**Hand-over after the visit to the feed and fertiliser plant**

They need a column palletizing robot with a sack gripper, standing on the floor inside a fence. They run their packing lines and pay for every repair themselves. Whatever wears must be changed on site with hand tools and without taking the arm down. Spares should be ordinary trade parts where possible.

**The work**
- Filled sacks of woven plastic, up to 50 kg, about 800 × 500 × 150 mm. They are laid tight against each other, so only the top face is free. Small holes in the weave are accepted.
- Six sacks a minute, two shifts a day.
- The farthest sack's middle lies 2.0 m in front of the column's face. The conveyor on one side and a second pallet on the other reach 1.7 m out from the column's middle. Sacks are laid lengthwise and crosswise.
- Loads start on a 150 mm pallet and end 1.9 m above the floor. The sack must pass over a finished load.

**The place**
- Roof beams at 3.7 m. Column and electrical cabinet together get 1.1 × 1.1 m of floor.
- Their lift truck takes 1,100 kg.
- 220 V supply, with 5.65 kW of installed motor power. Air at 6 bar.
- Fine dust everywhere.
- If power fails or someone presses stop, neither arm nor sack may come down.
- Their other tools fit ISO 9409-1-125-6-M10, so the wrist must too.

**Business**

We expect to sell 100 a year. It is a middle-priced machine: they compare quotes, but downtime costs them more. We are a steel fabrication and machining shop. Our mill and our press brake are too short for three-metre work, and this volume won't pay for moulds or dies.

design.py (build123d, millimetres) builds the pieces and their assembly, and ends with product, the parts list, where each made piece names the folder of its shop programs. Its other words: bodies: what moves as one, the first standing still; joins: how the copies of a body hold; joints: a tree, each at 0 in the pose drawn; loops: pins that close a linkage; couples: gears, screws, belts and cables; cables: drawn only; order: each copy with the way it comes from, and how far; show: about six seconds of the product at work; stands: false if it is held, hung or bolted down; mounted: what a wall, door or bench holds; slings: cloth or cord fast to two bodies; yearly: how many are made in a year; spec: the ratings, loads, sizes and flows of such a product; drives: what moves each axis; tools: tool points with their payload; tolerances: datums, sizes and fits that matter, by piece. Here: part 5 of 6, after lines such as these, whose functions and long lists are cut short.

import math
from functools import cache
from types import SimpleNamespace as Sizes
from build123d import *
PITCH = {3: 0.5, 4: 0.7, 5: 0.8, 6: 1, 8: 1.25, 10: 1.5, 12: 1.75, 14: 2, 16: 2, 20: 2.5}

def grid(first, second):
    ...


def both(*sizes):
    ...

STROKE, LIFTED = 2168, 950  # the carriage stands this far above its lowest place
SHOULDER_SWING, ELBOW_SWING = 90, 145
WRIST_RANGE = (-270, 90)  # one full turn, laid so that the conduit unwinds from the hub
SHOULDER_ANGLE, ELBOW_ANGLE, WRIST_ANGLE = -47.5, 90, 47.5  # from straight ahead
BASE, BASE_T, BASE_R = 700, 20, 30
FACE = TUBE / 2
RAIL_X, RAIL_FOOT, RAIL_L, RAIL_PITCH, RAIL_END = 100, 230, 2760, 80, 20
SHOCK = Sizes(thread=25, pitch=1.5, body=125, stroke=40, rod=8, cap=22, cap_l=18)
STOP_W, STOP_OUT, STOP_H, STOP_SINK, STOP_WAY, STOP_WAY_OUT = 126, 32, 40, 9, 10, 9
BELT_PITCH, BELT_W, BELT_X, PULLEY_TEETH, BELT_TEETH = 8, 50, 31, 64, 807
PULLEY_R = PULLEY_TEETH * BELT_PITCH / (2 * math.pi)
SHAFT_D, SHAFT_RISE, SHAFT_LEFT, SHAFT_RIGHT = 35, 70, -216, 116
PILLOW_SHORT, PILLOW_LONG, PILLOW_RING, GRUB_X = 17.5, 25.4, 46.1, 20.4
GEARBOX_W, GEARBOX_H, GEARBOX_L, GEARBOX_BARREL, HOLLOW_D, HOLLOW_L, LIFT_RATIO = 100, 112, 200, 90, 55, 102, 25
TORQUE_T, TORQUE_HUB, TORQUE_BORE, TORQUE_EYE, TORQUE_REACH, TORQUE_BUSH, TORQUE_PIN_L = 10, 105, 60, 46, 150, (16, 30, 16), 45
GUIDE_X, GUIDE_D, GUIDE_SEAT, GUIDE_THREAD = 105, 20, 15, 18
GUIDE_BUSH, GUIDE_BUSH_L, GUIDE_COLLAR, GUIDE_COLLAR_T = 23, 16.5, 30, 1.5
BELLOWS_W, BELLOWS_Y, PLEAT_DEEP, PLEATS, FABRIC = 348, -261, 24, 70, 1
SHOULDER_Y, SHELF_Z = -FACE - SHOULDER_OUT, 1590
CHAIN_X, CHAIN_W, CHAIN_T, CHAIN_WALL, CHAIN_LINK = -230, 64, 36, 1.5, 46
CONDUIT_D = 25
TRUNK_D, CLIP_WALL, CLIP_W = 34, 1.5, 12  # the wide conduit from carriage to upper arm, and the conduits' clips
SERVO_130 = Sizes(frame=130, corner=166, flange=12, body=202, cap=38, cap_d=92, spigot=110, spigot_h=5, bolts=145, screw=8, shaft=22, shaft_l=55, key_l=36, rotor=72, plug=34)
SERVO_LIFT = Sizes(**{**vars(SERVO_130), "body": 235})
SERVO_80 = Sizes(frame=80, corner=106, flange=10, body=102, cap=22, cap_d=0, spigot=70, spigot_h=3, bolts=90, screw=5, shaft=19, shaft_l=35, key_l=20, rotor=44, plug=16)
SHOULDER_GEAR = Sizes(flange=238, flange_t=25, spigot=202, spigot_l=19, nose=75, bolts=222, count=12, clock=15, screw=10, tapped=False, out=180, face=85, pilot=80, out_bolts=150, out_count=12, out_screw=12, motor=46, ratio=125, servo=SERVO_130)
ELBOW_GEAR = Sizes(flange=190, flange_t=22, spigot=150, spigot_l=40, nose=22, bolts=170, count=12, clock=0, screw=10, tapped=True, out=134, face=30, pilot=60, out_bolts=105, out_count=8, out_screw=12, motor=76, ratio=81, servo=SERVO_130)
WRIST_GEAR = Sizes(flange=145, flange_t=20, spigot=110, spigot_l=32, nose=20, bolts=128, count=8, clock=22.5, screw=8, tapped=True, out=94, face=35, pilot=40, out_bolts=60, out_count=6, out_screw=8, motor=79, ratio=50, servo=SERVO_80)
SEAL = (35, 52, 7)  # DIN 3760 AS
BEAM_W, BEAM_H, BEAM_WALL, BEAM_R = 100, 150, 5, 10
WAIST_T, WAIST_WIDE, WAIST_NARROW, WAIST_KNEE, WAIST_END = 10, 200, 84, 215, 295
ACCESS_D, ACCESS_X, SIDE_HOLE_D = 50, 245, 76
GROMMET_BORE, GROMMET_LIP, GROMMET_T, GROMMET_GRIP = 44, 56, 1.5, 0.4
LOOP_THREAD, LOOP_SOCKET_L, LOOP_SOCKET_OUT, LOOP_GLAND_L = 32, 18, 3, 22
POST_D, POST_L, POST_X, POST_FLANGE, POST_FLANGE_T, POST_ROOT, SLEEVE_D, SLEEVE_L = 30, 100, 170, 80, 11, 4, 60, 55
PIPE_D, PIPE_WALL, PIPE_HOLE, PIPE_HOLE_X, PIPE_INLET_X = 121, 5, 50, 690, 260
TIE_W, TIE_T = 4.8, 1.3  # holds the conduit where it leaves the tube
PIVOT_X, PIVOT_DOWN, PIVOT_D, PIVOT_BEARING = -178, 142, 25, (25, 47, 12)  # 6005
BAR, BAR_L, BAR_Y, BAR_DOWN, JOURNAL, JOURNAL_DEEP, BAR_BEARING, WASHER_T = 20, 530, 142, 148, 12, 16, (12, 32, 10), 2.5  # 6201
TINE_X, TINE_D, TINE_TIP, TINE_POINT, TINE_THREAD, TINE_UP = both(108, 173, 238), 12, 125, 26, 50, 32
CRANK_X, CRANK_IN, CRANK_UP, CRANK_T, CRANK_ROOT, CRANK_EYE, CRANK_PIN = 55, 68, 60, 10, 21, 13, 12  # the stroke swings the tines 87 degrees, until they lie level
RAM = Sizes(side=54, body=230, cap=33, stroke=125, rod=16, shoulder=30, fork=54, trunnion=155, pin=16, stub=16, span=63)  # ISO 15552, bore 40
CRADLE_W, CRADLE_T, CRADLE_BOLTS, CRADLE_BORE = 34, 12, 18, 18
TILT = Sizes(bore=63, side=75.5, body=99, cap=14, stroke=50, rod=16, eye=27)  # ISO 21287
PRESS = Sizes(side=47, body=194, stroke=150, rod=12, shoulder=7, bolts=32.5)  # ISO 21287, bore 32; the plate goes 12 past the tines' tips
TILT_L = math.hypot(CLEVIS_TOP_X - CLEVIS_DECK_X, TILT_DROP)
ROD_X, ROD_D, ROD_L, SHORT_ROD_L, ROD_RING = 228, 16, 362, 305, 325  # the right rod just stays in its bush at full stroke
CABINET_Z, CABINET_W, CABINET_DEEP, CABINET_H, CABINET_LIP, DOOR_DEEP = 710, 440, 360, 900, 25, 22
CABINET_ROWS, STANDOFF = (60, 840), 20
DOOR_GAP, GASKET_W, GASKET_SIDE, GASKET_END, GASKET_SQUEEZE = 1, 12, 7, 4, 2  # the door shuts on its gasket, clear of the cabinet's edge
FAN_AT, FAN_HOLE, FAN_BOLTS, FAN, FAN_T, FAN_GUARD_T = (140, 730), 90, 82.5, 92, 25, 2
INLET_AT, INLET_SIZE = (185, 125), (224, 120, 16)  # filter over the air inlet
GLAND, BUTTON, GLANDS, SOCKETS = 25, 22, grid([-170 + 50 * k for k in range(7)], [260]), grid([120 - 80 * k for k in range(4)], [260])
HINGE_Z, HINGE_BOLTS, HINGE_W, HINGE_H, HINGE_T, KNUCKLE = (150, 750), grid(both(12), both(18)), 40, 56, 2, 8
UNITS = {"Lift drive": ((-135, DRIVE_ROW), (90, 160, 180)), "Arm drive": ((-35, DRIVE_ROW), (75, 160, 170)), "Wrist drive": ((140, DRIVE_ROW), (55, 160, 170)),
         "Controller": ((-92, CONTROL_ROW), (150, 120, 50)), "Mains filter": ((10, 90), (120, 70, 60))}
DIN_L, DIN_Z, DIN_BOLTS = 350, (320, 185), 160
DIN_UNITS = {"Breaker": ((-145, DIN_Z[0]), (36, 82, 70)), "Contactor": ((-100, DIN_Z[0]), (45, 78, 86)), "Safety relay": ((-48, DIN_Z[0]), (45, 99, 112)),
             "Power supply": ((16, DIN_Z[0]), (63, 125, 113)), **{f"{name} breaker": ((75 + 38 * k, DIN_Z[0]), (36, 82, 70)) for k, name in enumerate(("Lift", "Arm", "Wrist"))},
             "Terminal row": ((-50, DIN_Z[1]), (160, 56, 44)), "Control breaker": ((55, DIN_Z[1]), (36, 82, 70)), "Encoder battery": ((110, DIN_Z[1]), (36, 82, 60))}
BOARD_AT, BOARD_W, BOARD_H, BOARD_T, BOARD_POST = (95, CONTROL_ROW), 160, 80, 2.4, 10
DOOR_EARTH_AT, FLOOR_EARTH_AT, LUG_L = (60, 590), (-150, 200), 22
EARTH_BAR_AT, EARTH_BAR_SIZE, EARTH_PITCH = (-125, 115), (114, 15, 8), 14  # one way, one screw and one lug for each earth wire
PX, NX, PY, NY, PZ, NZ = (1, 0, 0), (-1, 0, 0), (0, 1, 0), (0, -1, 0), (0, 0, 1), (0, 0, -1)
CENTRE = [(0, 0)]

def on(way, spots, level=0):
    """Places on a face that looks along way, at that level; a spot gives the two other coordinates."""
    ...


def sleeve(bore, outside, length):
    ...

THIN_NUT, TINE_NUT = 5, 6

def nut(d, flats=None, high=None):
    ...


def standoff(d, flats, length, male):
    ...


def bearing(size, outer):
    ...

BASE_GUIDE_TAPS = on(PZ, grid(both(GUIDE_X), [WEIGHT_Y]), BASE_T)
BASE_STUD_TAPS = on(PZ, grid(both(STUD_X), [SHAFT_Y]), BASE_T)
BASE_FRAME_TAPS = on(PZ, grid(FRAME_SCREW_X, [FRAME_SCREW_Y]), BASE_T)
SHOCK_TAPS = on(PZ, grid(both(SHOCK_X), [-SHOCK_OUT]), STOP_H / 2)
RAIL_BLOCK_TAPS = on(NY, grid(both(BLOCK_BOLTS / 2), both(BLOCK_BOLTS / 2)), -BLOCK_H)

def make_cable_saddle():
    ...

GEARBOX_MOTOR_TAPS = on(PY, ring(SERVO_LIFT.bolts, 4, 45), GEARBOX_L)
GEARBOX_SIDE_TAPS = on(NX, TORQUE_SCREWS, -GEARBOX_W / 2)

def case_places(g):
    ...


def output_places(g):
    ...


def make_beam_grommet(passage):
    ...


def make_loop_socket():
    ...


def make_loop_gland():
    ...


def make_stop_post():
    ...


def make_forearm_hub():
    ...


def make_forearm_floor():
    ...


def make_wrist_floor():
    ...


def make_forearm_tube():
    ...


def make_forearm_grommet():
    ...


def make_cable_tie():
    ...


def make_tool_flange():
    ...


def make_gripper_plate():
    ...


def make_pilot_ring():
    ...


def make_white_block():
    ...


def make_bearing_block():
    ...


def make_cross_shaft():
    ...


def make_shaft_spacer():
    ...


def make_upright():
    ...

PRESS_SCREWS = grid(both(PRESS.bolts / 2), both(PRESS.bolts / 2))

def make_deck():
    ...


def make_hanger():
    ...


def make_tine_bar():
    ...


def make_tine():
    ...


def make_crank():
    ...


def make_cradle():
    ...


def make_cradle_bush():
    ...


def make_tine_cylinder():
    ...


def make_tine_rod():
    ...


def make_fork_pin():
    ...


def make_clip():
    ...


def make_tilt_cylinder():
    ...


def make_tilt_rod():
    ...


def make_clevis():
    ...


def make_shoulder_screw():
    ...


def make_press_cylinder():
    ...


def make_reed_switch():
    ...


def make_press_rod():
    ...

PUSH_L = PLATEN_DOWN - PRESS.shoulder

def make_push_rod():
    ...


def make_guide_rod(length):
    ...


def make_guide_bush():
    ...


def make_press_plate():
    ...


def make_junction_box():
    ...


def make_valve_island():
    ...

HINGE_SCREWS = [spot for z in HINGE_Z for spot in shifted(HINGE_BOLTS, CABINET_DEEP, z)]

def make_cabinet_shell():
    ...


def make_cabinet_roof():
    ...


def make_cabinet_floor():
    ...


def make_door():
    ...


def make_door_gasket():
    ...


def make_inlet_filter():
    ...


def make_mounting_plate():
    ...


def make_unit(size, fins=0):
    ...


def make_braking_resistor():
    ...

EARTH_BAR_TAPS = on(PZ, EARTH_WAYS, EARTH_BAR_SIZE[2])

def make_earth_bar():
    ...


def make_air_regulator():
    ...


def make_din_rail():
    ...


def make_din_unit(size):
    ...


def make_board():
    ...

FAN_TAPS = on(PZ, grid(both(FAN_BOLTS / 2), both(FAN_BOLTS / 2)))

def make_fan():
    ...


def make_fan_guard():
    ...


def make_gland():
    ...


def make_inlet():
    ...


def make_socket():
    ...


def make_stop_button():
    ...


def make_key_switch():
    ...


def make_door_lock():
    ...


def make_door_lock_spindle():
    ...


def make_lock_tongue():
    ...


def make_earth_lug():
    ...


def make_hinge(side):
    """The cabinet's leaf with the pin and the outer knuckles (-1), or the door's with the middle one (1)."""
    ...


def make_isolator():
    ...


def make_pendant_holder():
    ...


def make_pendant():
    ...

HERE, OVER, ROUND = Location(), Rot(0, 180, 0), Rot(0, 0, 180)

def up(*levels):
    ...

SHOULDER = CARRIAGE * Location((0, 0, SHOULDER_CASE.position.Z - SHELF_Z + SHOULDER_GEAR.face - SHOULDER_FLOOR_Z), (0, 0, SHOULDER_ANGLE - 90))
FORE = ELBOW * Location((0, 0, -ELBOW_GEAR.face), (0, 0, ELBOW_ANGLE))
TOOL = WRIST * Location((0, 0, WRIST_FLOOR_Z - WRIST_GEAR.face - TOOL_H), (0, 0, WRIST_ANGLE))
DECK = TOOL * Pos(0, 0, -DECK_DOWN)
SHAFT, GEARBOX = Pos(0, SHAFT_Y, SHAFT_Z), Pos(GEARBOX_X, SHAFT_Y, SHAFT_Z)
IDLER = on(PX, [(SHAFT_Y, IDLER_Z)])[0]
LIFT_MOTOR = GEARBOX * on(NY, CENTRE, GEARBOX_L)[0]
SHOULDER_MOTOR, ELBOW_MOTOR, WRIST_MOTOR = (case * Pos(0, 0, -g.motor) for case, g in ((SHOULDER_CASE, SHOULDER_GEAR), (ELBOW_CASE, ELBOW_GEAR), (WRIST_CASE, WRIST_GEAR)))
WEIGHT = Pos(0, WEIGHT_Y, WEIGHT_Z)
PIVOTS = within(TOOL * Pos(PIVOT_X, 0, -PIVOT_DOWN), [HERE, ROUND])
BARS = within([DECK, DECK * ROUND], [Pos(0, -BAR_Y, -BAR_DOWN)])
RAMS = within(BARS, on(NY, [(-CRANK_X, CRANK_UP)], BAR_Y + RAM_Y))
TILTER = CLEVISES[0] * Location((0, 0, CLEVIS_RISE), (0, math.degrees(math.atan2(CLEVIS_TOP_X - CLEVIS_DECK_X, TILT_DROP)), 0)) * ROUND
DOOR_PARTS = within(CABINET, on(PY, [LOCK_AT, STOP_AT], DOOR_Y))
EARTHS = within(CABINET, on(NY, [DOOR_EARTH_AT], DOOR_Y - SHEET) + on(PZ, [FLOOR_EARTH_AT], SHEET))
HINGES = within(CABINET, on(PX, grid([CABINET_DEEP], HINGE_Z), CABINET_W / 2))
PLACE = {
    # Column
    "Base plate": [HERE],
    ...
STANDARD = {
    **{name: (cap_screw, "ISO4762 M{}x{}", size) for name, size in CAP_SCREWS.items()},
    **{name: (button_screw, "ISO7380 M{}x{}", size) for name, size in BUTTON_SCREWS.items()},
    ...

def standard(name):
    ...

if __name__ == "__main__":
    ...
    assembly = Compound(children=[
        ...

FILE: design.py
        *(PLACE["Beam grommet"] * make_beam_grommet(GROMMET_BORE)),  # Beam grommet
        *(PLACE["Loop socket"] * make_loop_socket()),  # Loop socket
        *(PLACE["Loop gland"] * make_loop_gland()),  # Loop gland
        *(PLACE["Stop post"] * make_stop_post()),  # Stop post
        *(PLACE["Stop post screw, thread lock"] * standard("Stop post screw, thread lock")),  # Stop post screw, thread lock
        *(PLACE["Stop sleeve"] * sleeve(POST_D - GROMMET_GRIP, SLEEVE_D, SLEEVE_L)),  # Stop sleeve
        *(PLACE["Forearm hub"] * make_forearm_hub()),  # Forearm hub
        *(PLACE["Forearm floor"] * make_forearm_floor()),  # Forearm floor
        *(PLACE["Wrist floor"] * make_wrist_floor()),  # Wrist floor
        *(PLACE["Forearm tube"] * make_forearm_tube()),  # Forearm tube
        *(PLACE["Forearm grommet"] * make_forearm_grommet()),  # Forearm grommet
        *(PLACE["Cable tie"] * make_cable_tie()),  # Cable tie
        *(PLACE["Tool flange"] * make_tool_flange()),  # Tool flange
        *(PLACE["Gripper plate"] * make_gripper_plate()),  # Gripper plate
        *(PLACE["Pilot ring"] * make_pilot_ring()),  # Pilot ring
        *(PLACE["Gripper dowel"] * standard("Gripper dowel")),  # Gripper dowel
        *(PLACE["Gripper bolt"] * standard("Gripper bolt")),  # Gripper bolt
        *(PLACE["Hanger block"] * make_white_block()),  # Hanger block
        *(PLACE["Hanger block screw"] * standard("Hanger block screw")),  # Hanger block screw
        *(PLACE["Bearing block"] * make_bearing_block()),  # Bearing block
        *(PLACE["Bearing block screw"] * standard("Bearing block screw")),  # Bearing block screw
        *(PLACE["Pivot inner ring"] * bearing(PIVOT_BEARING, outer=False)),  # Pivot inner ring
        *(PLACE["Pivot outer ring"] * bearing(PIVOT_BEARING, outer=True)),  # Pivot outer ring
        *(PLACE["Cross shaft"] * make_cross_shaft()),  # Cross shaft
        *(PLACE["Shaft spacer"] * make_shaft_spacer()),  # Shaft spacer
        *(PLACE["Cross shaft screw"] * standard("Cross shaft screw")),  # Cross shaft screw
        *(PLACE["Upright"] * make_upright()),  # Upright
        *(PLACE["Upright screw, thread lock"] * standard("Upright screw, thread lock")),  # Upright screw, thread lock
        *(PLACE["Deck"] * make_deck()),  # Deck
        *(PLACE["Corner hanger"] * make_hanger()),  # Corner hanger
        *(PLACE["Corner hanger screw, thread lock"] * standard("Corner hanger screw, thread lock")),  # Corner hanger screw, thread lock
        *(PLACE["Tine bar"] * make_tine_bar()),  # Tine bar
        *(PLACE["Bar journal"] * standard("Bar journal")),  # Bar journal
        *(PLACE["Bar spacer"] * standard("Bar spacer")),  # Bar spacer
        *(PLACE["Bar inner ring"] * bearing(BAR_BEARING, outer=False)),  # Bar inner ring
        *(PLACE["Bar outer ring"] * bearing(BAR_BEARING, outer=True)),  # Bar outer ring
        *(PLACE["Crank"] * make_crank()),  # Crank
        *(PLACE["Tine"] * make_tine()),  # Tine
        *(PLACE["Tine nut"] * standard("Tine nut")),  # Tine nut
        *(PLACE["Cradle"] * make_cradle()),  # Cradle
        *(PLACE["Cradle bush"] * make_cradle_bush()),  # Cradle bush
        *(PLACE["Cradle screw"] * standard("Cradle screw")),  # Cradle screw
        *(PLACE["Tine cylinder"] * make_tine_cylinder()),  # Tine cylinder
        *(PLACE["Tine cylinder rod"] * make_tine_rod()),  # Tine cylinder rod
        *(PLACE["Fork pin"] * make_fork_pin()),  # Fork pin
        *(PLACE["Fork clip"] * make_clip()),  # Fork clip
        *(PLACE["Clevis"] * make_clevis()),  # Clevis
        *(PLACE["Head clevis screw"] * standard("Head clevis screw")),  # Head clevis screw
        *(PLACE["Deck clevis screw"] * standard("Deck clevis screw")),  # Deck clevis screw
        *(PLACE["Clevis pin"] * make_shoulder_screw()),  # Clevis pin
        *(PLACE["Tilt cylinder"] * make_tilt_cylinder()),  # Tilt cylinder
        *(PLACE["Tilt cylinder rod"] * make_tilt_rod()),  # Tilt cylinder rod
        *(PLACE["Press cylinder"] * make_press_cylinder()),  # Press cylinder
        *(PLACE["Press cylinder rod"] * make_press_rod()),  # Press cylinder rod
        *(PLACE["Press cylinder screw"] * standard("Press cylinder screw")),  # Press cylinder screw
        *(PLACE["Press switch"] * make_reed_switch()),  # Press switch
        *(PLACE["Push rod"] * make_push_rod()),  # Push rod
        *(PLACE["Press plate"] * make_press_plate()),  # Press plate
        *(PLACE["Press plate screw, thread lock"] * standard("Press plate screw, thread lock")),  # Press plate screw, thread lock
        *(PLACE["Guide rod"] * make_guide_rod(ROD_L)),  # Guide rod
        *(PLACE["Short guide rod"] * make_guide_rod(SHORT_ROD_L)),  # Short guide rod
        *(PLACE["Guide rod ring"] * standard("Guide rod ring")),  # Guide rod ring
        *(PLACE["Guide bush"] * make_guide_bush()),  # Guide bush
        *(PLACE["Guide bush screw, thread lock"] * standard("Guide bush screw, thread lock")),  # Guide bush screw, thread lock
        *(PLACE["Junction box"] * make_junction_box()),  # Junction box
        *(PLACE["Valve island"] * make_valve_island()),  # Valve island
        *(PLACE["Deck unit screw, thread lock"] * standard("Deck unit screw, thread lock")),  # Deck unit screw, thread lock
        *(PLACE["Cabinet shell"] * make_cabinet_shell()),  # Cabinet shell
        *(PLACE["Cabinet roof"] * make_cabinet_roof()),  # Cabinet roof
        *(PLACE["Cabinet floor"] * make_cabinet_floor()),  # Cabinet floor
        *(PLACE["Cabinet standoff"] * standoff(8, 13, STANDOFF, 10)),  # Cabinet standoff
        *(PLACE["Cabinet nut"] * standard("Cabinet nut")),  # Cabinet nut
        *(PLACE["Mounting plate"] * make_mounting_plate()),  # Mounting plate
        *(PLACE["Mounting plate screw"] * standard("Mounting plate screw")),  # Mounting plate screw
        *(PLACE["Lift drive"] * make_unit(UNITS["Lift drive"][1], fins=6)),  # Lift drive
        *(PLACE["Arm drive"] * make_unit(UNITS["Arm drive"][1], fins=6)),  # Arm drive
        *(PLACE["Wrist drive"] * make_unit(UNITS["Wrist drive"][1], fins=6)),  # Wrist drive
        *(PLACE["Controller"] * make_unit(UNITS["Controller"][1])),  # Controller
        *(PLACE["Mains filter"] * make_unit(UNITS["Mains filter"][1])),  # Mains filter
        *(PLACE["Unit nut"] * standard("Unit nut")),  # Unit nut
        *(PLACE["Unit screw"] * standard("Unit screw")),  # Unit screw
        *(PLACE["DIN rail"] * make_din_rail()),  # DIN rail
        *(PLACE["DIN rail screw"] * standard("DIN rail screw")),  # DIN rail screw
        *(PLACE["Breaker"] * make_din_unit(DIN_UNITS["Breaker"][1])),  # Breaker
        *(PLACE["Contactor"] * make_din_unit(DIN_UNITS["Contactor"][1])),  # Contactor
        *(PLACE["Safety relay"] * make_din_unit(DIN_UNITS["Safety relay"][1])),  # Safety relay
        *(PLACE["Power supply"] * make_din_unit(DIN_UNITS["Power supply"][1])),  # Power supply
        *(PLACE["Terminal row"] * make_din_unit(DIN_UNITS["Terminal row"][1])),  # Terminal row
        *(PLACE["Control breaker"] * make_din_unit(DIN_UNITS["Control breaker"][1])),  # Control breaker
        *(PLACE["Lift breaker"] * make_din_unit(DIN_UNITS["Lift breaker"][1])),  # Lift breaker
        *(PLACE["Arm breaker"] * make_din_unit(DIN_UNITS["Arm breaker"][1])),  # Arm breaker
        *(PLACE["Wrist breaker"] * make_din_unit(DIN_UNITS["Wrist breaker"][1])),  # Wrist breaker
        *(PLACE["Encoder battery"] * make_din_unit(DIN_UNITS["Encoder battery"][1])),  # Encoder battery
        *(PLACE["Earth bar"] * make_earth_bar()),  # Earth bar
        *(PLACE["Earth bar screw"] * standard("Earth bar screw")),  # Earth bar screw
        *(PLACE["Earth stud"] * standard("Earth stud")),  # Earth stud
        *(PLACE["Earth lock washer"] * standard("Earth lock washer")),  # Earth lock washer
        *(PLACE["Earth lug"] * make_earth_lug()),  # Earth lug
        *(PLACE["Earth screw"] * standard("Earth screw")),  # Earth screw
        *(PLACE["Earth nut"] * standard("Earth nut")),  # Earth nut
        *(PLACE["Board post"] * standoff(3, 5.5, BOARD_POST, 5)),  # Board post
        *(PLACE["Output board"] * make_board()),  # Output board
        *(PLACE["Board screw"] * standard("Board screw")),  # Board screw
        *(PLACE["Fan guard"] * make_fan_guard()),  # Fan guard
        *(PLACE["Fan"] * make_fan()),  # Fan
        *(PLACE["Fan screw"] * standard("Fan screw")),  # Fan screw
        *(PLACE["Cable gland"] * make_gland()),  # Cable gland
        *(PLACE["Mains inlet"] * make_inlet()),  # Mains inlet
        *(PLACE["Guard socket"] * make_socket()),  # Guard socket
        *(PLACE["Station socket"] * make_socket()),  # Station socket
        *(PLACE["Pendant socket"] * make_socket()),  # Pendant socket
        *(PLACE["Gland nut"] * nut(GLAND, 30, THIN_NUT)),  # Gland nut
        *(PLACE["Braking resistor"] * make_braking_resistor()),  # Braking resistor
        *(PLACE["Resistor nut"] * standard("Resistor nut")),  # Resistor nut
        *(PLACE["Resistor screw"] * standard("Resistor screw")),  # Resistor screw
        *(PLACE["Key switch"] * make_key_switch()),  # Key switch
        *(PLACE["Air regulator"] * make_air_regulator()),  # Air regulator
        *(PLACE["Regulator nut"] * standard("Regulator nut")),  # Regulator nut
        *(PLACE["Air regulator screw"] * standard("Air regulator screw")),  # Air regulator screw
        *(PLACE["Inlet filter"] * make_inlet_filter()),  # Inlet filter
        *(PLACE["Inlet filter nut"] * standard("Inlet filter nut")),  # Inlet filter nut
        *(PLACE["Inlet filter screw"] * standard("Inlet filter screw")),  # Inlet filter screw
        *(PLACE["Door"] * make_door()),  # Door
        *(PLACE["Door gasket"] * make_door_gasket()),  # Door gasket
        *(PLACE["Door hinge"] * make_hinge(-1)),  # Door hinge
        *(PLACE["Door hinge leaf"] * make_hinge(1)),  # Door hinge leaf
        *(PLACE["Hinge nut"] * standard("Hinge nut")),  # Hinge nut
        *(PLACE["Door hinge screw"] * standard("Door hinge screw")),  # Door hinge screw
        *(PLACE["Loom saddle"] * make_cable_saddle()),  # Loom saddle
        *(PLACE["Loom saddle screw"] * standard("Loom saddle screw")),  # Loom saddle screw
        *(PLACE["Loom saddle nut"] * standard("Loom saddle nut")),  # Loom saddle nut
        *(PLACE["Door lock"] * make_door_lock()),  # Door lock
        *(PLACE["Door lock spindle"] * make_door_lock_spindle()),  # Door lock spindle
        *(PLACE["Door lock tongue"] * make_lock_tongue()),  # Door lock tongue
        *(PLACE["Emergency stop"] * make_stop_button()),  # Emergency stop
        *(PLACE["Panel nut"] * nut(BUTTON, 27, THIN_NUT)),  # Panel nut
        *(PLACE["Pendant holder"] * make_pendant_holder()),  # Pendant holder
        *(PLACE["Teach pendant"] * make_pendant()),  # Teach pendant
        *(PLACE["Isolator"] * make_isolator()),  # Isolator
        *(PLACE["Door unit nut"] * standard("Door unit nut")),  # Door unit nut
        *(PLACE["Door unit screw"] * standard("Door unit screw")),  # Door unit screw
    ])


# ======== What each piece is ========
STEEL, BRIGHT_BAR, ALUMINIUM, STAINLESS, SHEET_STEEL = "mild steel S235", "steel C45", "aluminium 6061-T6", "stainless steel 304", "steel DC01"
ORANGE, WHITE, BLACK, GREY = "#f03c0c paint", "#dfe0d8 paint", "#16171a paint", "#b9c0c2 plastic"


def made(material, finish, *names, **more):
    return {name: {"folder": name.lower().replace(" ", "_"), "material": material, "finish": finish, **more} for name in names}


def bought(what, material, finish, grams, **more):
    return {"bought": what, "material": material, "finish": finish, "grams": grams, **more}


def point(frame, *at):
    return [round(v, 3) for v in (frame * Pos(*at)).position]


def way_of(frame, *way):
    return [round(v, 6) for v in (frame * Pos(*way)).position - frame.position]


def threads(places, d, depth, male=False, pitch=None):
    return [{"male": male, "d": d, "pitch": pitch or PITCH[d], "from": point(place, 0, 0, 0), "to": point(place, 0, 0, -depth)} for place in places]


def servo(name, s, what, stator, rotor, encoder):
    return {f"{name} stator": bought(what, "steel", BLACK, stator), f"{name} rotor": bought(what, "steel", "steel", rotor, threads=threads(up(s.shaft_l), 6, 18)),
            f"{name} encoder": bought(what, "aluminium", "black plastic", encoder)}


def reducer(name, g, what, case, output, gear, main_bearing):
    return {f"{name} reducer case": bought(what, "steel", "steel", case, **({"threads": threads(case_places(g), g.screw, g.flange_t)} if g.tapped else {})),
            f"{name} reducer output": bought(what, "steel", "steel", output, threads=threads(output_places(g), g.out_screw, 24)),
            f"{name} reducer input": bought(what, "steel", "steel", gear), f"{name} main bearing": bought(what, "steel", "steel", main_bearing),
            f"{name} lip seal": bought("shaft seal DIN 3760 AS {} x {} x {}, NBR".format(*SEAL), "rubber NBR", "black rubber", 12)}


def air_cylinder(name, what, body, rod, body_threads=None, rod_threads=None):
    return {name: bought(what, "aluminium", "aluminium", body, **({"threads": body_threads} if body_threads else {})),
            f"{name} rod": bought(what, "steel", "chrome", rod, **({"threads": rod_threads} if rod_threads else {}))}


def panel_part(what, material, finish, grams, thread):
    return bought(what, material, finish, grams, threads=threads([HERE], thread, 10, male=True, pitch=1.5))


WALLS = ["Column front", "Column back", "Column left", "Column right"]
RAIL_NAME = f"profile rail size 35, {RAIL_L} long, with two preloaded blocks"
PILLOW_NAME = "pillow block UCP207"
PRESS_NAME = f"air cylinder ISO 21287, bore 32, stroke {PRESS.stroke}, magnetic piston, two reed switches"
GEARBOX_NAME = f"right-angle planetary gearbox {LIFT_RATIO}:1, hollow shaft {SHAFT_D}, 650 N m peak"
LIFT_SERVO = "AC servo motor 130 frame, 220 V 2.3 kW, 15 N m at 1500 rpm, 2500 rpm at most, 17-bit multi-turn absolute encoder, 24 V brake 20 N m"
PIECES = {
    **{name: {"bought": norm.format(*size)} for name, (_, norm, size) in STANDARD.items()},
    **{name: bought(STANDARD[name][1].format(*STANDARD[name][2]), "steel", "steel", grams)
       for name, grams in (("Lift motor key", 10), ("Arm motor key", 10), ("Wrist motor key", 5), ("Shaft key", 55), ("Shaft end washer", 48), ("Bar spacer", 3), ("Lock sleeve", 32), ("Earth lock washer", 0.4),
                           ("Lift gear seal", 0.3), ("Arm gear seal", 0.3), ("Wrist gear seal", 0.3))},
    **{f"{name} {which} ring": {"bought": f"BEARING {code}"} for name, code in (("Idler", 6205), ("Pivot", 6005), ("Bar", 6201)) for which in ("inner", "outer")},
    # Column, lift and covers
    **made(STEEL, WHITE, "Base plate", *WALLS, "Gusset", "Top rib", "Rail pad", "Lock block", "Top plate", "Chain anchor"),
    **made(SHEET_STEEL, WHITE, "Hatch cover"),
    **made("acrylic", "clear", "Window pane"),
    **made(STEEL, BLACK, "Drive plate", "Torque block", "Torque arm", "Riser", "Cable plate", "Weight", "Weight end plate", "Weight hanger", "Bellows frame"),
    **made(STEEL, "blackened steel", "Slide plate", "Stop block", "Belt clamp", "Belt carrier", "Clamp plate", "Lock fork"),
    **made(BRIGHT_BAR, "steel", "Drive shaft", "Idler axle", "Weight guide"),
    **made(ALUMINIUM, "aluminium", "Idler drum"),
    **made(SHEET_STEEL, ORANGE, "Lower left strip", "Lower right strip", "Upper left strip", "Upper right strip", "Top cap", "Hood side", "Hood roof"),
    "Weight bush": bought(f"PTFE-lined steel bush with a collar, ISO 3547, {GUIDE_D} x {GUIDE_BUSH} x {GUIDE_BUSH_L}", "steel", "steel", 15),
    "Profile rail": bought(RAIL_NAME, "steel", "steel", 17400),
    "Rail bed": bought("steel-filled epoxy casting resin for machine beds", "epoxy resin", "dark grey plastic", 900),
    "Rail block": bought(RAIL_NAME, "steel", "steel", 1450, threads=threads(RAIL_BLOCK_TAPS, 8, 12)),
    "Shock absorber, thread lock": bought(f"hydraulic shock absorber M{SHOCK.thread} x {SHOCK.pitch}, stroke {SHOCK.stroke}, 125 J", "steel", "blackened steel", 430,
                                          threads=threads([HERE], SHOCK.thread, SHOCK.body, male=True, pitch=SHOCK.pitch)),
    "Torque bush": bought("rubber-metal bush {} x {} x {}".format(*TORQUE_BUSH), "steel", "steel", 35),
    "Idler circlip": bought("external circlip DIN 471 25 x 1.2", "spring steel", "blackened steel", 2, flexible=True),

    "Limit switch": bought("inductive limit switch 17 mm square, 5 mm range, 24 V, PNP, normally closed", "PBT-GF30", "yellow plastic", 40),
    **{name: bought("cable saddle, two holes", "PA6", "black plastic", 5) for name in ("Cable saddle", "Loom saddle")},
    "Pillow block": bought(PILLOW_NAME, "cast iron", "#27415e paint", 1300),
    "Pillow block ring": bought(PILLOW_NAME, "steel", "steel", 250, threads=threads(on(PZ, [(GRUB_X, 0)], PILLOW_RING / 2), 6, (PILLOW_RING - SHAFT_D) / 2)),
    "Drive pulley": bought(f"flanged timing pulley HTD 8M, {PULLEY_TEETH} teeth, for {BELT_W} mm belt, keyed bore {SHAFT_D}", "steel", "blackened steel", 4300),
    "Lift belt": bought(f"open-ended timing belt HTD 8M, {BELT_W} wide, cut to {BELT_TEETH - 1} teeth, steel cords", "rubber", "black rubber", 2100),
    "Gearbox case": bought(GEARBOX_NAME, "steel", BLACK, 11000, threads=threads(GEARBOX_MOTOR_TAPS, 8, 18) + threads(GEARBOX_SIDE_TAPS, 8, 13)),
    "Gearbox output": bought(GEARBOX_NAME, "steel", "steel", 2000),
    "Gearbox input": bought(GEARBOX_NAME, "steel", "steel", 1000),
    **servo("Lift", SERVO_LIFT, LIFT_SERVO, 8500, 2900, 300),
    "Lift brake": bought(LIFT_SERVO, "steel", BLACK, 2200),
    **{f"{name} bellows": bought(f"pleated way cover {BELLOWS_W} wide, 210 shut, 2600 extended, neoprene-coated", "fabric", "black fabric", 1400) for name in ("Lower", "Upper")},
    "Drag chain": bought(f"drag chain {CHAIN_T} x {CHAIN_W}, end links with strain-relief combs", "PA6", "black plastic", 800, flexible=True),  # it bends at its links' pins
    **{name: bought(f"P-clip for {d} mm corrugated conduit", "PA6", "black plastic", 3) for name, d in (("Trunk clip", TRUNK_D), ("Conduit clip", CONDUIT_D))},
    "Air manifold": bought("air manifold, four push-in fittings 8 mm", "aluminium", "aluminium", 90),
    # Carriage and arms
    **made(STEEL, ORANGE, "Carriage back", "Shelf", "Cheek", "Shelf lip", "Shoulder horn", "Chain bracket", "Arm hub", "Hub ring", "Shoulder floor", "Elbow floor",
           "Lower waist plate", "Waist plate", "Forearm hub", "Forearm floor", "Wrist floor"),
    **made("structural steel S355", ORANGE, "Stop post"),
    **made(STEEL, ORANGE, "Upper arm beam", "Forearm tube", inside="blackened steel"),  # inside they keep their dark mill scale
    **made(ALUMINIUM, "aluminium", "Shoulder adapter", "Elbow adapter", "Wrist adapter"),
    **made(BRIGHT_BAR, "zinc steel", "Tool flange", "Pilot ring"),
    "Beam grommet": bought(f"push-in rubber grommet for a {ACCESS_D} mm hole, {WAIST_T + BEAM_WALL} mm wall", "rubber", "black rubber", 10),
    "Trunk fitting": bought(f"push-in rubber fitting that grips {TRUNK_D} mm corrugated conduit, for a {ACCESS_D} mm hole", "rubber", "black rubber", 20),
    "Loop socket": bought(f"weld-in socket M{LOOP_THREAD} x 1.5, {LOOP_SOCKET_L} long, for a {ACCESS_D} mm hole", STEEL, ORANGE, 160, threads=threads([HERE], LOOP_THREAD, LOOP_SOCKET_L, pitch=1.5)),
    "Loop gland": panel_part(f"swivelling feed-through gland M{LOOP_THREAD} x 1.5 that locks {CONDUIT_D} mm corrugated conduit", "PA6", "black plastic", 20, LOOP_THREAD),
    "Cable tie": bought(f"cable tie {TIE_W} x 450", "PA6", "black plastic", 3),
    "Forearm grommet": bought(f"push-in rubber grommet for a {PIPE_HOLE} mm hole, {PIPE_WALL} mm wall", "rubber", "black rubber", 5),
    "Stop sleeve": bought(f"polyurethane buffer sleeve {POST_D} x {SLEEVE_D} x {SLEEVE_L}", "rubber", "black rubber", 140),
    **servo("Arm", SERVO_130, "AC servo motor 130 frame, 220 V 1.3 kW, 8.3 N m at 1500 rpm, 3000 rpm at most, 17-bit multi-turn absolute encoder", 6300, 2100, 300),
    **servo("Wrist", SERVO_80, "AC servo motor 80 frame, 220 V 750 W, 2.4 N m, 3000 rpm, 17-bit multi-turn absolute encoder", 2000, 600, 150),
    **reducer("Shoulder", SHOULDER_GEAR, f"two-stage cycloidal reducer, compact size 160, {SHOULDER_GEAR.ratio}:1, 1600 N m, main bearings for 4000 N m tilt, 8000 in a stop", 8600, 12300, 240, 480),
    **reducer("Elbow", ELBOW_GEAR, f"two-stage cycloidal reducer {ELBOW_GEAR.ratio}:1, 410 N m, main bearings for 1660 N m tilt, 3300 in a stop", 4200, 4100, 460, 330),
    **reducer("Wrist", WRIST_GEAR, f"two-stage cycloidal reducer {WRIST_GEAR.ratio}:1, 170 N m, main bearings for 880 N m tilt", 2000, 1800, 540, 230),
    # Gripper
    **made(ALUMINIUM, "aluminium", "Gripper plate", "Deck", "Upright", "Bearing block", "Shaft spacer", "Cradle", "Clevis", "Press plate"),
    **made(ALUMINIUM, "#eeeee4 paint", "Hanger block", "Corner hanger"),
    **made(STAINLESS, "stainless steel", "Cross shaft", "Tine bar", "Crank", "Guide rod", "Short guide rod", "Push rod"),
    **made("stainless steel 420", "stainless steel", "Tine"),
    **made("acetal (POM)", "#dccf78 plastic", "Guide bush"),
    **air_cylinder("Tine cylinder", f"air cylinder ISO 15552, bore 40, stroke {RAM.stroke}, trunnion, rod fork, reed switches", 1100, 400),
    **air_cylinder("Tilt cylinder", f"air cylinder ISO 21287, bore {TILT.bore}, stroke {TILT.stroke}, swivel eyes, reed switches", 1000, 320),
    **air_cylinder("Press cylinder", PRESS_NAME, 560, 175, threads(on(NZ, PRESS_SCREWS), 6, 16), threads(on(NZ, CENTRE, -PRESS.shoulder), 8, 14)),
    "Press switch": bought(PRESS_NAME, "PA6", "black plastic", 2),
    "Fork pin": bought(f"clevis pin {CRANK_PIN} x 30 with groove", "steel", "zinc steel", 30),
    "Cradle bush": bought(f"PTFE-lined plain bush ISO 3547, {RAM.pin} x {CRADLE_BORE} x {CRADLE_T}", "steel", "steel", 5),
    "Fork clip": {"bought": "DIN6799 9"},
    "Clevis pin": bought("shoulder screw ISO 7379 12 x 30, M10, with a locking patch", "steel", "blackened steel", 48, threads=threads(up(-30), 10, 16, male=True)),
    "Junction box": bought("sensor junction box IP65 with terminals and two cable glands", "PA6", GREY, 300),
    "Valve island": bought("valve island with non-return inlet, gauge and hand bleed valve; one bistable 5/2 and two closed-centre 5/3 solenoid valves 24 V 2 W with hand overrides",
                           "aluminium", "aluminium", 700),
    # Cabinet
    **made(SHEET_STEEL, WHITE, "Cabinet shell", "Cabinet roof", "Cabinet floor", "Door"),
    **made("galvanised steel DX51D", "zinc steel", "Mounting plate"),
    **made("FR4", "green plastic", "Output board"),
    "Cabinet standoff": bought(f"hexagon standoff M8 x {STANDOFF}, male and female", "steel", "zinc steel", 22, threads=threads([HERE], 8, 10, male=True) + threads(up(STANDOFF), 8, 14)),
    "Board post": bought(f"hexagon standoff M3 x {BOARD_POST}, male and female", "brass", "brass", 2, threads=threads([HERE], 3, 5, male=True) + threads(up(BOARD_POST), 3, 7)),
    "Lift drive": bought("servo drive 220 V 3 kW, 12 A, 36 A peak, safe torque off, dynamic brake, brake chopper", "aluminium", "black plastic", 2700),
    "Arm drive": bought("servo drive 220 V 1.5 kW, 8 A, 24 A peak, safe torque off, dynamic brake, brake chopper", "aluminium", "black plastic", 1800),
    "Wrist drive": bought("servo drive 220 V 750 W, 5.5 A, 17 A peak, safe torque off, dynamic brake, brake chopper with built-in resistor 50 ohm 50 W", "aluminium", "black plastic", 1200),
    "Controller": bought("four-axis motion controller 24 V 12 W with I/O, CAN, RS-485 and Ethernet", "steel", "dark grey paint", 800),
    "Mains filter": bought("mains filter 250 V 32 A", "steel", "zinc steel", 900),
    "Braking resistor": bought("braking resistor 40 ohm 400 W, IP54, with thermostat, in a slotted touch guard", "aluminium", "aluminium", 1300),
    "DIN rail": bought(f"mounting rail EN 60715 35 x 7.5, {DIN_L} long", "steel", "zinc steel", 110),
    "Breaker": bought("circuit breaker 2-pole 230 V C32 A", "PA6", "white plastic", 220),
    "Control breaker": bought("circuit breaker 2-pole 230 V C6 A", "PA6", "white plastic", 200),
    **{f"{name} breaker": bought(f"circuit breaker 2-pole 230 V C{amps} A", "PA6", "white plastic", 210) for name, amps in (("Lift", 20), ("Arm", 20), ("Wrist", 10))},
    "Encoder battery": bought("rail-mounted box with four 3.6 V primary back-up cells for multi-turn encoders, each with its protection diode", "PA6", GREY, 140),
    "Contactor": bought("contactor 3-pole 32 A, coil 24 V", "PA6", GREY, 420),
    "Safety relay": bought("configurable safety relay 24 V, six two-channel inputs, mode and monitored reset inputs, instant contacts and contacts delayed 0.5 s, for stop category 1", "PA6", "yellow plastic", 330),
    "Power supply": bought("power supply 230 V to 24 V 5 A 120 W", "aluminium", "aluminium", 650),
    "Terminal row": bought("row of terminal blocks 6 mm2 with earth terminals", "PA6", GREY, 350),
    "Fan": bought("fan 92 mm 24 V 4 W, 95 m3/h in free air", "PBT-GF30", "black plastic", 110, threads=threads(FAN_TAPS, 4, FAN_T)),
    "Fan guard": bought("wire finger guard for a 92 mm fan", "steel", "chrome", 42),
    "Inlet filter": bought("louvred inlet filter IP54 {} x {} with dust mat".format(*INLET_SIZE), "ABS", GREY, 160),
    "Door gasket": bought(f"self-adhesive hollow EPDM door seal {GASKET_W} wide", "rubber EPDM", "black rubber", 220),
    "Cable gland": panel_part("cable gland M25 IP65 with a multi-hole sealing insert", "PA6", "black plastic", 25, GLAND),  # its insert is left out
    "Mains inlet": panel_part("panel connector M25, 3-pole 250 V 32 A", "PA6", "black plastic", 70, GLAND),
    "Guard socket": panel_part("panel connector M25, 8-pole 24 V, for gate switch and light curtain", "PA6", "black plastic", 45, GLAND),
    "Station socket": panel_part("panel connector M25, 8-pole 24 V, for the emergency stop and reset buttons outside the fence", "PA6", "black plastic", 45, GLAND),
    "Pendant socket": panel_part("panel connector M25, 17-pole 24 V, shielded, for the teach pendant", "PA6", "black plastic", 50, GLAND),
    "Key switch": panel_part("key selector switch 22 mm, 24 V", "zinc", "chrome", 70, BUTTON),
    "Emergency stop": panel_part("emergency stop button 22 mm, two normally closed contacts", "PA6", "red plastic", 60, BUTTON),
    "Door lock": panel_part("quarter-turn cabinet lock 22 mm with ramped tongue", "zinc", "chrome", 50, BUTTON),
    **{f"Door lock {part}": bought("quarter-turn cabinet lock 22 mm with ramped tongue", "steel", "zinc steel", 20) for part in ("spindle", "tongue")},
    **{name: bought(f"lock nut M{d} x 1.5", "brass", "nickel", 8, threads=threads(up(THIN_NUT), d, THIN_NUT, pitch=1.5)) for name, d in (("Gland nut", GLAND), ("Panel nut", BUTTON))},
    "Air regulator": bought("filter regulator G1/4 with shut-off and dump valve, gauge and pressure switch, 6 bar", "aluminium", "aluminium", 450),
    "Earth bar": bought("brass earth bar, six ways M5, {} x {} x {}".format(*EARTH_BAR_SIZE), "brass", "brass", 104, threads=threads(EARTH_BAR_TAPS, 5, EARTH_BAR_SIZE[2])),
    "Earth lug": bought("insulated cable lug for an M5 earth stud and 6 mm2 wire", "copper", "tin", 1.6),
    **{name: bought(f"cabinet hinge {HINGE_W} x {HINGE_H}", "steel", "zinc steel", grams) for name, grams in (("Door hinge", 30), ("Door hinge leaf", 22))},
    "Teach pendant": bought("hand-held touch pendant 10 inch, 24 V 8 W, with two-channel emergency stop button, three-position enabling switch and 10 m lead", "ABS", "black plastic", 1400),
    "Pendant holder": bought("wall pocket for a 10 inch pendant", "ABS", GREY, 230),
    "Isolator": bought("rotary isolator switch 2-pole 250 V 40 A", "PA6", "red plastic", 200),
}
PIECES["Base plate"]["threads"] = threads(BASE_GUIDE_TAPS, GUIDE_D, BASE_T) + threads(BASE_STUD_TAPS, 12, BASE_T) + threads(BASE_FRAME_TAPS, 5, 11)
PIECES["Weight guide"]["threads"] = threads([OVER], GUIDE_D, GUIDE_THREAD, male=True)
PIECES["Tine"]["threads"] = threads(up(TINE_UP), TINE_D, TINE_THREAD, male=True)
PIECES["Tine bar"]["threads"] = threads(on(PZ, grid(TINE_X, [0]), BAR / 2), TINE_D, BAR)
PIECES["Stop block"]["threads"] = threads(SHOCK_TAPS, SHOCK.thread, STOP_H, pitch=SHOCK.pitch)
PIECES["Push rod"]["threads"] = threads(up(PUSH_L + 12), 8, 12, male=True) + threads(on(NZ, CENTRE), 8, 14)


def copies(*names):
    """Every copy of the pieces named; a name with a number is that copy alone."""
    return [copy for name in names for copy in ([f"{name}-{k + 1}" for k in range(len(PLACE[name]))] if name in PLACE else [name])]


def some(name, first, last):
    return copies(name)[first - 1:last]


def place_of(copy):
    name, number = copy.rsplit("-", 1)
    return PLACE[name][int(number) - 1]


def drive_side(name):
    """What stays with a reducer's case."""
    return [f"{name} {part}" for part in ("reducer case", "main bearing", "O-ring", "lip seal", "adapter", "grease plug, thread sealant", "case screw")]


DOOR_EARTH, FLOOR_EARTH, CARRIAGE_EARTH, ARM_EARTH, FOREARM_EARTH, *BAR_EARTHS = range(1, len(PLACE["Earth lug"]) + 1)


def earthed(k):
    """The parts of an earth point in their order: a stud in the cabinet's sheet, or a screw on the carriage, an arm or the earth bar."""
    lug = [f"Earth lock washer-{k}", f"Earth lug-{k}"]
    return [f"Earth stud-{k}", *lug, f"Earth nut-{k}"] if k <= len(EARTHS) else [*lug, f"Earth screw-{k - len(EARTHS)}"]


def at_hinges(name, sheet):
    """The copies of a hinge's screws or nuts that belong to the shell or to the door."""
    return [copy for copy, (y, _) in zip(copies(name), HINGE_SCREWS) if (y > CABINET_DEEP) == (sheet == "Door")]


def tine_side(k):
    return [f"Tine bar-{k}", f"Crank-{k}", *some("Tine", 6 * k - 5, 6 * k), *some("Tine nut", 12 * k - 11, 12 * k),
            *[copy for name in ("Bar journal", "Bar spacer", "Bar inner ring") for copy in some(name, 2 * k - 1, 2 * k)]]


BODIES = {
    "column": ["Base plate"],
    "drive shaft": ["Drive shaft", "Shaft key", "Drive pulley", "Pillow block ring", "Grub screw", "Gearbox output", "Shaft end washer", "Shaft end screw, thread lock"],
    "lift rotor": ["Lift rotor", "Lift motor key", "Lift gear seal", "Lift gear screw, thread lock", "Gearbox input"],
    "idler": ["Idler drum", "Idler outer ring"],
    "counterweight": ["Weight", "Weight end plate", "Weight hanger", "Weight bush", "Tie rod", "Tie nut", "Clamp plate", "Weight clamp screw"],
    "carriage": ["Slide plate", "Rail block", "Rail block screw", "Belt carrier", "Belt clamp", "Belt clamp screw", "Carrier dowel", "Carrier screw", "Lock fork", "Lock fork screw",
                 *some("Bellows frame", 2, 3), "Slide frame screw, thread lock",
                 "Lower bellows", "Upper bellows", "Carriage back", "Carriage screw", "Carriage dowel", "Shelf", "Cheek", "Shelf lip", "Shoulder horn", "Chain bracket",
                 "Chain bracket screw, thread lock", "Moving link screw, thread lock", "Air manifold", "Air manifold screw", "Trunk clip", *some("Conduit clip screw, thread lock", 1, 3), *earthed(CARRIAGE_EARTH),
                 *drive_side("Shoulder"), "Arm stator-1", "Arm encoder-1", *some("Arm motor screw", 1, 4)],
    "shoulder rotor": ["Arm rotor-1", "Arm motor key-1", "Arm gear seal-1", "Arm gear screw, thread lock-1", "Shoulder reducer input"],
    "upper arm": ["Arm hub", "Hub ring", "Shoulder floor", "Elbow floor", "Upper arm beam", "Lower waist plate", "Waist plate", "Stop post", "Stop post screw, thread lock", "Stop sleeve", "Trunk fitting", "Beam grommet",
                  "Loop socket-1", "Loop gland-1", "Shoulder reducer output", "Shoulder output screw", *drive_side("Elbow"), "Arm stator-2", "Arm encoder-2", *some("Arm motor screw", 5, 8), *earthed(ARM_EARTH)],
    "elbow rotor": ["Arm rotor-2", "Arm motor key-2", "Arm gear seal-2", "Arm gear screw, thread lock-2", "Elbow reducer input"],
    "forearm": ["Forearm hub", "Forearm floor", "Wrist floor", "Forearm tube", "Loop socket-2", "Loop gland-2", "Forearm grommet", "Cable tie",
                "Elbow reducer output", "Elbow output screw", *drive_side("Wrist"), "Wrist stator", "Wrist encoder", "Wrist motor screw", *earthed(FOREARM_EARTH)],
    "wrist rotor": ["Wrist rotor", "Wrist motor key", "Wrist gear seal", "Wrist gear screw, thread lock", "Wrist reducer input"],
    "gripper head": ["Tool flange", "Wrist reducer output", "Wrist output screw", "Gripper plate", "Pilot ring", "Gripper dowel", "Gripper bolt", "Hanger block", "Hanger block screw",
                     "Bearing block", "Bearing block screw", "Pivot outer ring", "Clevis-1", "Head clevis screw", "Clevis pin-1", "Conduit clip", "Conduit clip screw, thread lock-4"],
    "deck": ["Deck", "Upright", "Upright screw, thread lock", "Cross shaft", "Cross shaft screw", "Shaft spacer", "Pivot inner ring", "Corner hanger", "Corner hanger screw, thread lock", "Bar outer ring", "Cradle", "Cradle bush",
             "Cradle screw", "Clevis-2", "Deck clevis screw", "Clevis pin-2", "Press cylinder", "Press switch", "Press cylinder screw", "Guide bush", "Guide bush screw, thread lock", "Junction box", "Valve island", "Deck unit screw, thread lock"],
    "tilt barrel": ["Tilt cylinder"],
    "tilt rod": ["Tilt cylinder rod"],
    "press plate": ["Press plate", "Press plate screw, thread lock", "Push rod", "Press cylinder rod", "Guide rod", "Short guide rod", "Guide rod ring"],
    "door": ["Door", "Door gasket", "Door hinge leaf", *at_hinges("Hinge nut", "Door"), *at_hinges("Door hinge screw", "Door"), "Door lock", "Emergency stop", *some("Panel nut", 1, 2),
             "Pendant holder", "Teach pendant", "Isolator", "Door unit nut", "Door unit screw", *earthed(DOOR_EARTH), "Loom saddle-2", *some("Loom saddle screw", 3, 4), *some("Loom saddle nut", 3, 4)],
    "lock tongue": ["Door lock spindle", "Door lock tongue"],
}
for k, side in enumerate(("near", "far"), 1):
    BODIES |= {f"{side} tines": tine_side(k), f"{side} barrel": [f"Tine cylinder-{k}"], f"{side} rod": [f"Tine cylinder rod-{k}", f"Fork pin-{k}", f"Fork clip-{k}"]}


def joined(how, base, *names):
    return [[copy, base, how] for copy in copies(*names)]


def paired(how, name, other):
    return [[copy, mate, how] for copy, mate in zip(copies(name), copies(other))]


JOINS = [
    # MIG fillet welds; the hood's seams are TIG stitches, and the cabinet's seams and corners are TIG-welded tight
    *joined("weld", "Base plate-1", *WALLS, "Gusset"), *joined("weld", "Top plate-1", *WALLS, "Top rib"),
    *joined("weld", "Column front-1", *WALLS[2:], "Rail pad"), *joined("weld", "Column back-1", *WALLS[2:], *some("Gusset", 5, 6)),
    *joined("weld", "Column left-1", *some("Gusset", 1, 2), *some("Top rib", 1, 2)), *joined("weld", "Column right-1", *some("Gusset", 3, 4), *some("Top rib", 3, 4), "Lock block"),
    *joined("weld", "Weight end plate-2", "Weight hanger"), *joined("weld", "Drive plate-1", "Torque block"), *joined("weld", "Hood roof-1", "Hood side"),
    *joined("weld", "Shelf-1", "Carriage back", "Cheek", "Shelf lip", "Shoulder horn"), *joined("weld", "Carriage back-1", "Cheek", "Shoulder horn"),
    *joined("weld", "Upper arm beam-1", "Arm hub", "Lower waist plate", "Waist plate"), *joined("weld", "Arm hub-1", "Hub ring", "Shoulder floor"), *joined("weld", "Arm hub-2", "Elbow floor"),
    *paired("weld", "Lower waist plate", "Arm hub"), *paired("weld", "Waist plate", "Arm hub"), ["Loop socket-1", "Lower waist plate-2", "weld"],
    *joined("weld", "Forearm tube-1", "Forearm hub", "Loop socket-2"), ["Forearm floor-1", "Forearm hub-1", "weld"], ["Wrist floor-1", "Forearm hub-2", "weld"],
    *paired("weld", "Crank", "Tine bar"), *joined("weld", "Cabinet shell-1", "Cabinet roof", "Cabinet floor"),
    # Dowels, seals and the bearings' inner rings get their interference from their tolerances, and are drawn at nominal size
    *joined("press", "Weight end plate-1", *some("Weight bush", 1, 2)), *joined("press", "Weight end plate-2", *some("Weight bush", 3, 4)),
    *joined("press", "Idler axle-1", "Idler inner ring"), *joined("press", "Idler drum-1", "Idler outer ring"), *paired("press", "Torque bush", "Torque arm"), *paired("press", "Torque pin", "Torque block"),
    *paired("press", "Stop sleeve", "Stop post"), *paired("press", "Guide rod ring", "Guide rod"), *paired("press", "Pivot outer ring", "Bearing block"),
    *joined("press", "Cross shaft-1", "Pivot inner ring"), *paired("press", "Bar outer ring", "Corner hanger"), *paired("press", "Bar inner ring", "Bar journal"),
    *joined("press", "Tine bar-1", *some("Bar journal", 1, 2)), *joined("press", "Tine bar-2", *some("Bar journal", 3, 4)),
    *paired("press", "Cradle bush", "Cradle"), *joined("press", "Upper arm beam-1", "Trunk fitting", "Beam grommet"), *joined("press", "Forearm tube-1", "Forearm grommet"),
    *joined("press", "Cabinet shell-1", "Regulator nut", "Inlet filter nut", "Resistor nut", *at_hinges("Hinge nut", "Cabinet shell")), *joined("press", "Door-1", "Door unit nut", *at_hinges("Hinge nut", "Door")),
    *joined("press", "Upper left strip-1", *some("Top cap nut", 1, 2)), *joined("press", "Upper right strip-1", *some("Top cap nut", 3, 4)),
    *joined("press", "Mounting plate-1", "Unit nut"), ["Earth stud-1", "Door-1", "press"], ["Earth stud-2", "Cabinet floor-1", "press"],
    *joined("press", "Gripper plate-1", "Pilot ring", "Gripper dowel"), *joined("press", "Slide plate-1", "Carriage dowel", "Carrier dowel"),
    *[[f"{name} lip seal-1", f"{name} adapter-1", "press"] for name in ("Shoulder", "Elbow", "Wrist")],
    # The bellows hold by hook-and-loop tape, and peel off for service
    *joined("glue", "Lower bellows-1", *some("Bellows frame", 1, 2)), *joined("glue", "Upper bellows-1", *some("Bellows frame", 3, 4)),
    *paired("glue", "Rail bed", "Rail pad"), *joined("glue", "Column left-1", "Window pane"), *paired("glue", "Door gasket", "Door"), *paired("tie", "Cable tie", "Forearm tube"),
    *[[f"{name}-1", f"DIN rail-{DIN_Z.index(z) + 1}", "snap"] for name, ((_, z), _) in DIN_UNITS.items()], *joined("snap", "Idler axle-1", "Idler circlip"),
    *paired("rests", "Teach pendant", "Pendant holder"),
]


# ======== Motion ========
def joint(name, kind, base, moves, frame, axis, travel=None, **more):
    return {"name": name, "type": kind, "on": base, "moves": moves, "at": point(frame, 0, 0, 0), "axis": way_of(frame, *axis), **({"range": list(travel)} if travel else {}), **more}


def geared(rotor, drive, ratio, name):
    return {"follows": rotor, "drive": drive, "ratio": ratio, "between": [f"{name} input-1", f"{name} output-1"], "unit": True}


JOINTS = [
    joint("lift", "slide", "column", "carriage", Pos(0, -FACE, SHELF_Z), PZ, (-LIFTED, STROKE - LIFTED)),
    joint("drive shaft", "hinge", "column", "drive shaft", SHAFT, PX),
    joint("lift rotor", "hinge", "column", "lift rotor", LIFT_MOTOR, PZ),
    joint("idler", "hinge", "column", "idler", IDLER, PZ),
    joint("counterweight", "slide", "column", "counterweight", WEIGHT, PZ, (LIFTED - STROKE, LIFTED)),
    joint("shoulder", "hinge", "carriage", "upper arm", SHOULDER, PZ, [swing - SHOULDER_ANGLE for swing in both(SHOULDER_SWING)]),
    joint("shoulder rotor", "hinge", "carriage", "shoulder rotor", SHOULDER_MOTOR, PZ),
    joint("elbow", "hinge", "upper arm", "forearm", FORE, PZ, [swing - ELBOW_ANGLE for swing in both(ELBOW_SWING)]),
    joint("elbow rotor", "hinge", "upper arm", "elbow rotor", ELBOW_MOTOR, NZ),
    joint("wrist", "hinge", "forearm", "gripper head", TOOL, PZ, [swing - WRIST_ANGLE for swing in WRIST_RANGE]),
    joint("wrist rotor", "hinge", "forearm", "wrist rotor", WRIST_MOTOR, NZ),
    joint("tilt", "hinge", "gripper head", "deck", PIVOTS[0], PY),
    joint("tilt barrel", "hinge", "gripper head", "tilt barrel", TILTER, PY),
    joint("tilt stroke", "slide", "tilt barrel", "tilt rod", TILTER, PZ, (0, TILT.stroke)),
    joint("press", "slide", "deck", "press plate", DECK, NZ, (0, PRESS.stroke)),  # it shares its room with the shut tines, so each waits for the other's reed switch
    joint("door", "hinge", "column", "door", HINGES[0] * Pos(0, 0, KNUCKLE / 2), NY, (0, 178), after={"door lock": 90}, holds_by="hand"),  # until the hinges' leaves lie together
    joint("door lock", "hinge", "door", "lock tongue", DOOR_PARTS[0], PZ, (0, 90), holds_by=copies("Door lock", "Door lock spindle")),
]
LOOPS = [{"between": ["tilt rod", "deck"], "at": point(TILTER, 0, 0, TILT_L), "axis": way_of(TILTER, *PY)}]
for side, bar, ram in zip(("near", "far"), BARS, RAMS):
    JOINTS += [joint(f"{side} tines", "hinge", "deck", f"{side} tines", bar, PX), joint(f"{side} barrel", "hinge", "deck", f"{side} barrel", ram, PX),
               joint(f"{side} stroke", "slide", f"{side} barrel", f"{side} rod", ram, PZ, (0, RAM.stroke))]
    LOOPS += [{"between": [f"{side} rod", f"{side} tines"], "at": point(bar, -CRANK_X, CRANK_IN, CRANK_UP), "axis": way_of(bar, *PX)}]
PER_DEGREE = math.radians(PULLEY_R)  # the belts' travel
COUPLES = [
    {"follows": "drive shaft", "drive": "lift", "ratio": -1 / PER_DEGREE, "cable": True},
    {"follows": "counterweight", "drive": "drive shaft", "ratio": PER_DEGREE, "cable": True},
    *[{"follows": "idler", "drive": "drive shaft", "between": ["Idler drum-1", pulley], "belt": belt} for pulley, belt in zip(copies("Drive pulley"), copies("Lift belt"))],
    geared("lift rotor", "drive shaft", LIFT_RATIO, "Gearbox"),
    geared("shoulder rotor", "shoulder", SHOULDER_GEAR.ratio, "Shoulder reducer"),
    geared("elbow rotor", "elbow", ELBOW_GEAR.ratio, "Elbow reducer"),
    geared("wrist rotor", "wrist", WRIST_GEAR.ratio, "Wrist reducer"),
]
# The controller holds the lift to 3 m/s2, and to 5 in an emergency stop: at full reach with 50 kg that tilts the shoulder's bearings with 3900 N m
# and the elbow's with 1460. It holds the elbow's reducer to 410 N m in normal moves, and so the tool to 0.46 g sideways
DRIVES = [
    {"joint": "lift", "by": ["Lift stator-1", "Lift rotor-1"], "rated": 4140, "peak": 7900, "speed": 680, "brake": True},
    {"joint": "shoulder", "by": ["Arm stator-1", "Arm rotor-1"], "rated": 750, "peak": 2200, "speed": 100},
    {"joint": "elbow", "by": ["Arm stator-2", "Arm rotor-2"], "rated": 400, "peak": 1000, "speed": 150},
    {"joint": "wrist", "by": ["Wrist stator-1", "Wrist rotor-1"], "rated": 96, "peak": 285, "speed": 300},
    # The cylinders work at 6 bar
    {"joint": "tilt stroke", "by": copies("Tilt cylinder", "Tilt cylinder rod"), "rated": 1750, "peak": 1870, "speed": 150},
    {"joint": "near stroke", "by": ["Tine cylinder-1", "Tine cylinder rod-1"], "rated": 630, "peak": 750, "speed": 300},
    {"joint": "far stroke", "by": ["Tine cylinder-2", "Tine cylinder rod-2"], "rated": 630, "peak": 750, "speed": 300},
    {"joint": "press", "by": copies("Press cylinder", "Press cylinder rod"), "rated": 410, "peak": 480, "speed": 250},
]


# ======== Electrics and air ========
# 220 V 50 Hz, 32 A, in 6 mm2: inlet, isolator, breaker, filter, contactor; the power supply taps it behind the filter through the 6 A breaker
# Branches behind the contactor: C20 and 2.5 mm2 to the lift drive, C20 and 2.5 mm2 to the two arm drives, C10 and 1.5 mm2 to the wrist drive
# 24 V 5 A: power supply, terminal row, then controller (0.5 A), pendant (0.4 A), fan (0.2 A) and safety relay, which feeds the output board (1.4 A)
# Earth: a bar on the mounting plate, with one wire each from the inlet and to the cabinet, the door, the carriage, the upper arm and the forearm; the cable of each motor and resistor has an earth core
# Lift motor: lift drive (12 A, 36 A peak), 4 x 2.5 mm2; its brake (0.9 A): output board, channel 7, which the lift drive's brake output switches;
#   a 22 V suppressor in the coil's freewheel path lets the brake close in 40 ms
# Shoulder and elbow motors: one arm drive each (8 A, 24 A peak), 4 x 1.5 mm2; wrist motor: wrist drive (5.5 A, 17 A peak), 4 x 0.75 mm2
# Braking energy, shed outside the cabinet: one resistor on the lift drive, one on the linked DC buses of the arm drives; both thermostats lie in series with the contactor's coil
#   The wrist drive sheds its own in its built-in resistor, whose load it watches itself
# Encoders: the drive of their motor, one shielded cable each, with 3.6 V from the encoder battery to keep the count of turns
# Valve coils (0.1 A each): output board, channels 1 to 6, terminal row, the gripper's cable, junction box; the reed switches of all four cylinders come back that way to the controller
#   The tine valve shuts the tines only while the press cylinder's upper switch is made, and the press valve lowers the plate only while both tine cylinders report open
# Limit and slow-down switches: the lift drive's inputs, one four-core lead to each end; past a slow-down switch the drive allows 100 mm/s. Pressure switch: controller
# The cabinet stands inside the fence, so the robot is worked from the pendant, whose lead reaches outside. The fence's own stop and reset buttons plug into the station socket,
#   its gate switch and light curtain into the guard socket. Only that reset lets the robot start in automatic. With the key switch at teach the gate may stand open:
#   the drives then have torque only while the pendant's enabling switch is held in its middle, and the controller allows 250 mm/s
# The stop buttons on door, pendant and fence, enabling switch, key switch and guards: safety relay, stop category 1. Its instant contacts make controller and drives brake under power (the loaded arm
#   in 0.35 s and 17 degrees, the lift in 0.14 s and 46 mm); after 0.5 s its delayed contacts drop the drives' torque, the contactor and the board's supply
# Without mains each drive shorts its motor's windings (dynamic brake), and the lift's brake falls in
# Air, 6 bar: regulator, carriage manifold, valve island, cylinders. Without power nothing moves: the tine valve is bistable, and the tilt and press valves shut
#   in their middle. The island's bleed valve and hand overrides empty the gripper, and its gauge shows it
def via(body, frame, *points):
    """Points of a cable on one body, (x, y, z) or (x, y, z, direction)."""
    return [(body, Vector(point(frame, *p[:3])), Vector(way_of(frame, *p[3])) if len(p) > 3 else None) for p in points]


def cable(d, *legs, finish="black rubber"):
    stations = sum(legs, [])
    through = []
    for before, (body, at, way), after in zip([stations[0], *stations], stations, [*stations[1:], stations[-1]]):
        way = way or sum((step.normalized() for step in (after[1] - at, at - before[1]) if step.length), Vector())
        through.append([body, [round(v, 1) for v in at], [round(v, 3) for v in way.normalized()]])
    return {"d": d, "finish": finish, "through": through}


def backward(leg):
    return [(body, at, way and -way) for body, at, way in leg[::-1]]


def beside(frame, shift):
    return frame * Pos(*shift)


TERMINALS = {
    **{copy: (place_of(copy), size[2] + 10, size) for name, (_, size) in UNITS.items() for copy in copies(name)},
    **{copy: (place_of(copy), size[2], size) for name, (_, size) in DIN_UNITS.items() for copy in copies(name)},
    "Output board-1": (place_of("Output board-1"), BOARD_T, (BOARD_W, BOARD_H)),
}
WIRE_DEEP, WIRE_BEND = 205, 40  # wires run straight out this far from the mounting plate, and bend on this radius to cross the cabinet


def terminal(name, along=0, across=0):
    """A wire's start on a unit in the cabinet."""
    frame, front, (w, h, *_) = TERMINALS[copies(name)[0]]
    x, y = (along, across) if w > h else (across, along)
    return via("column", frame, (x, y, front, PZ), (x, y, max(front + 15, WIRE_DEEP), PZ))


def body_of(copy):
    return next((body for body, names in BODIES.items() if copy in copies(*names)), "column")


def inside(name, behind, shift=0):
    """A wire's start on the back of a part in the cabinet's wall or door."""
    return via(body_of(f"{name}-1"), place_of(f"{name}-1"), (shift, 0, -behind, NZ), (shift, 0, -behind - 25, NZ))


def lug(k):
    return via(body_of(f"Earth lug-{k}"), place_of(f"Earth lug-{k}"), (LUG_L, 0, 2.8, PX), (LUG_L + 25, 0, 25, PZ))


def wire(d, first, second, finish="black rubber"):
    """A long wire between two units on the mounting plate lies flat, clear of the door."""
    (body, a, out), (_, b, other) = first[-1], second[-1]
    along = (b - a).normalized()
    flat = [(body, at + out * WIRE_BEND, along) for at in (a + along * WIRE_BEND, b - along * WIRE_BEND)] if out == other == Vector(PY) and (b - a).length > 4 * WIRE_BEND else []
    return cable(d, first, flat, backward(second), finish=finish)
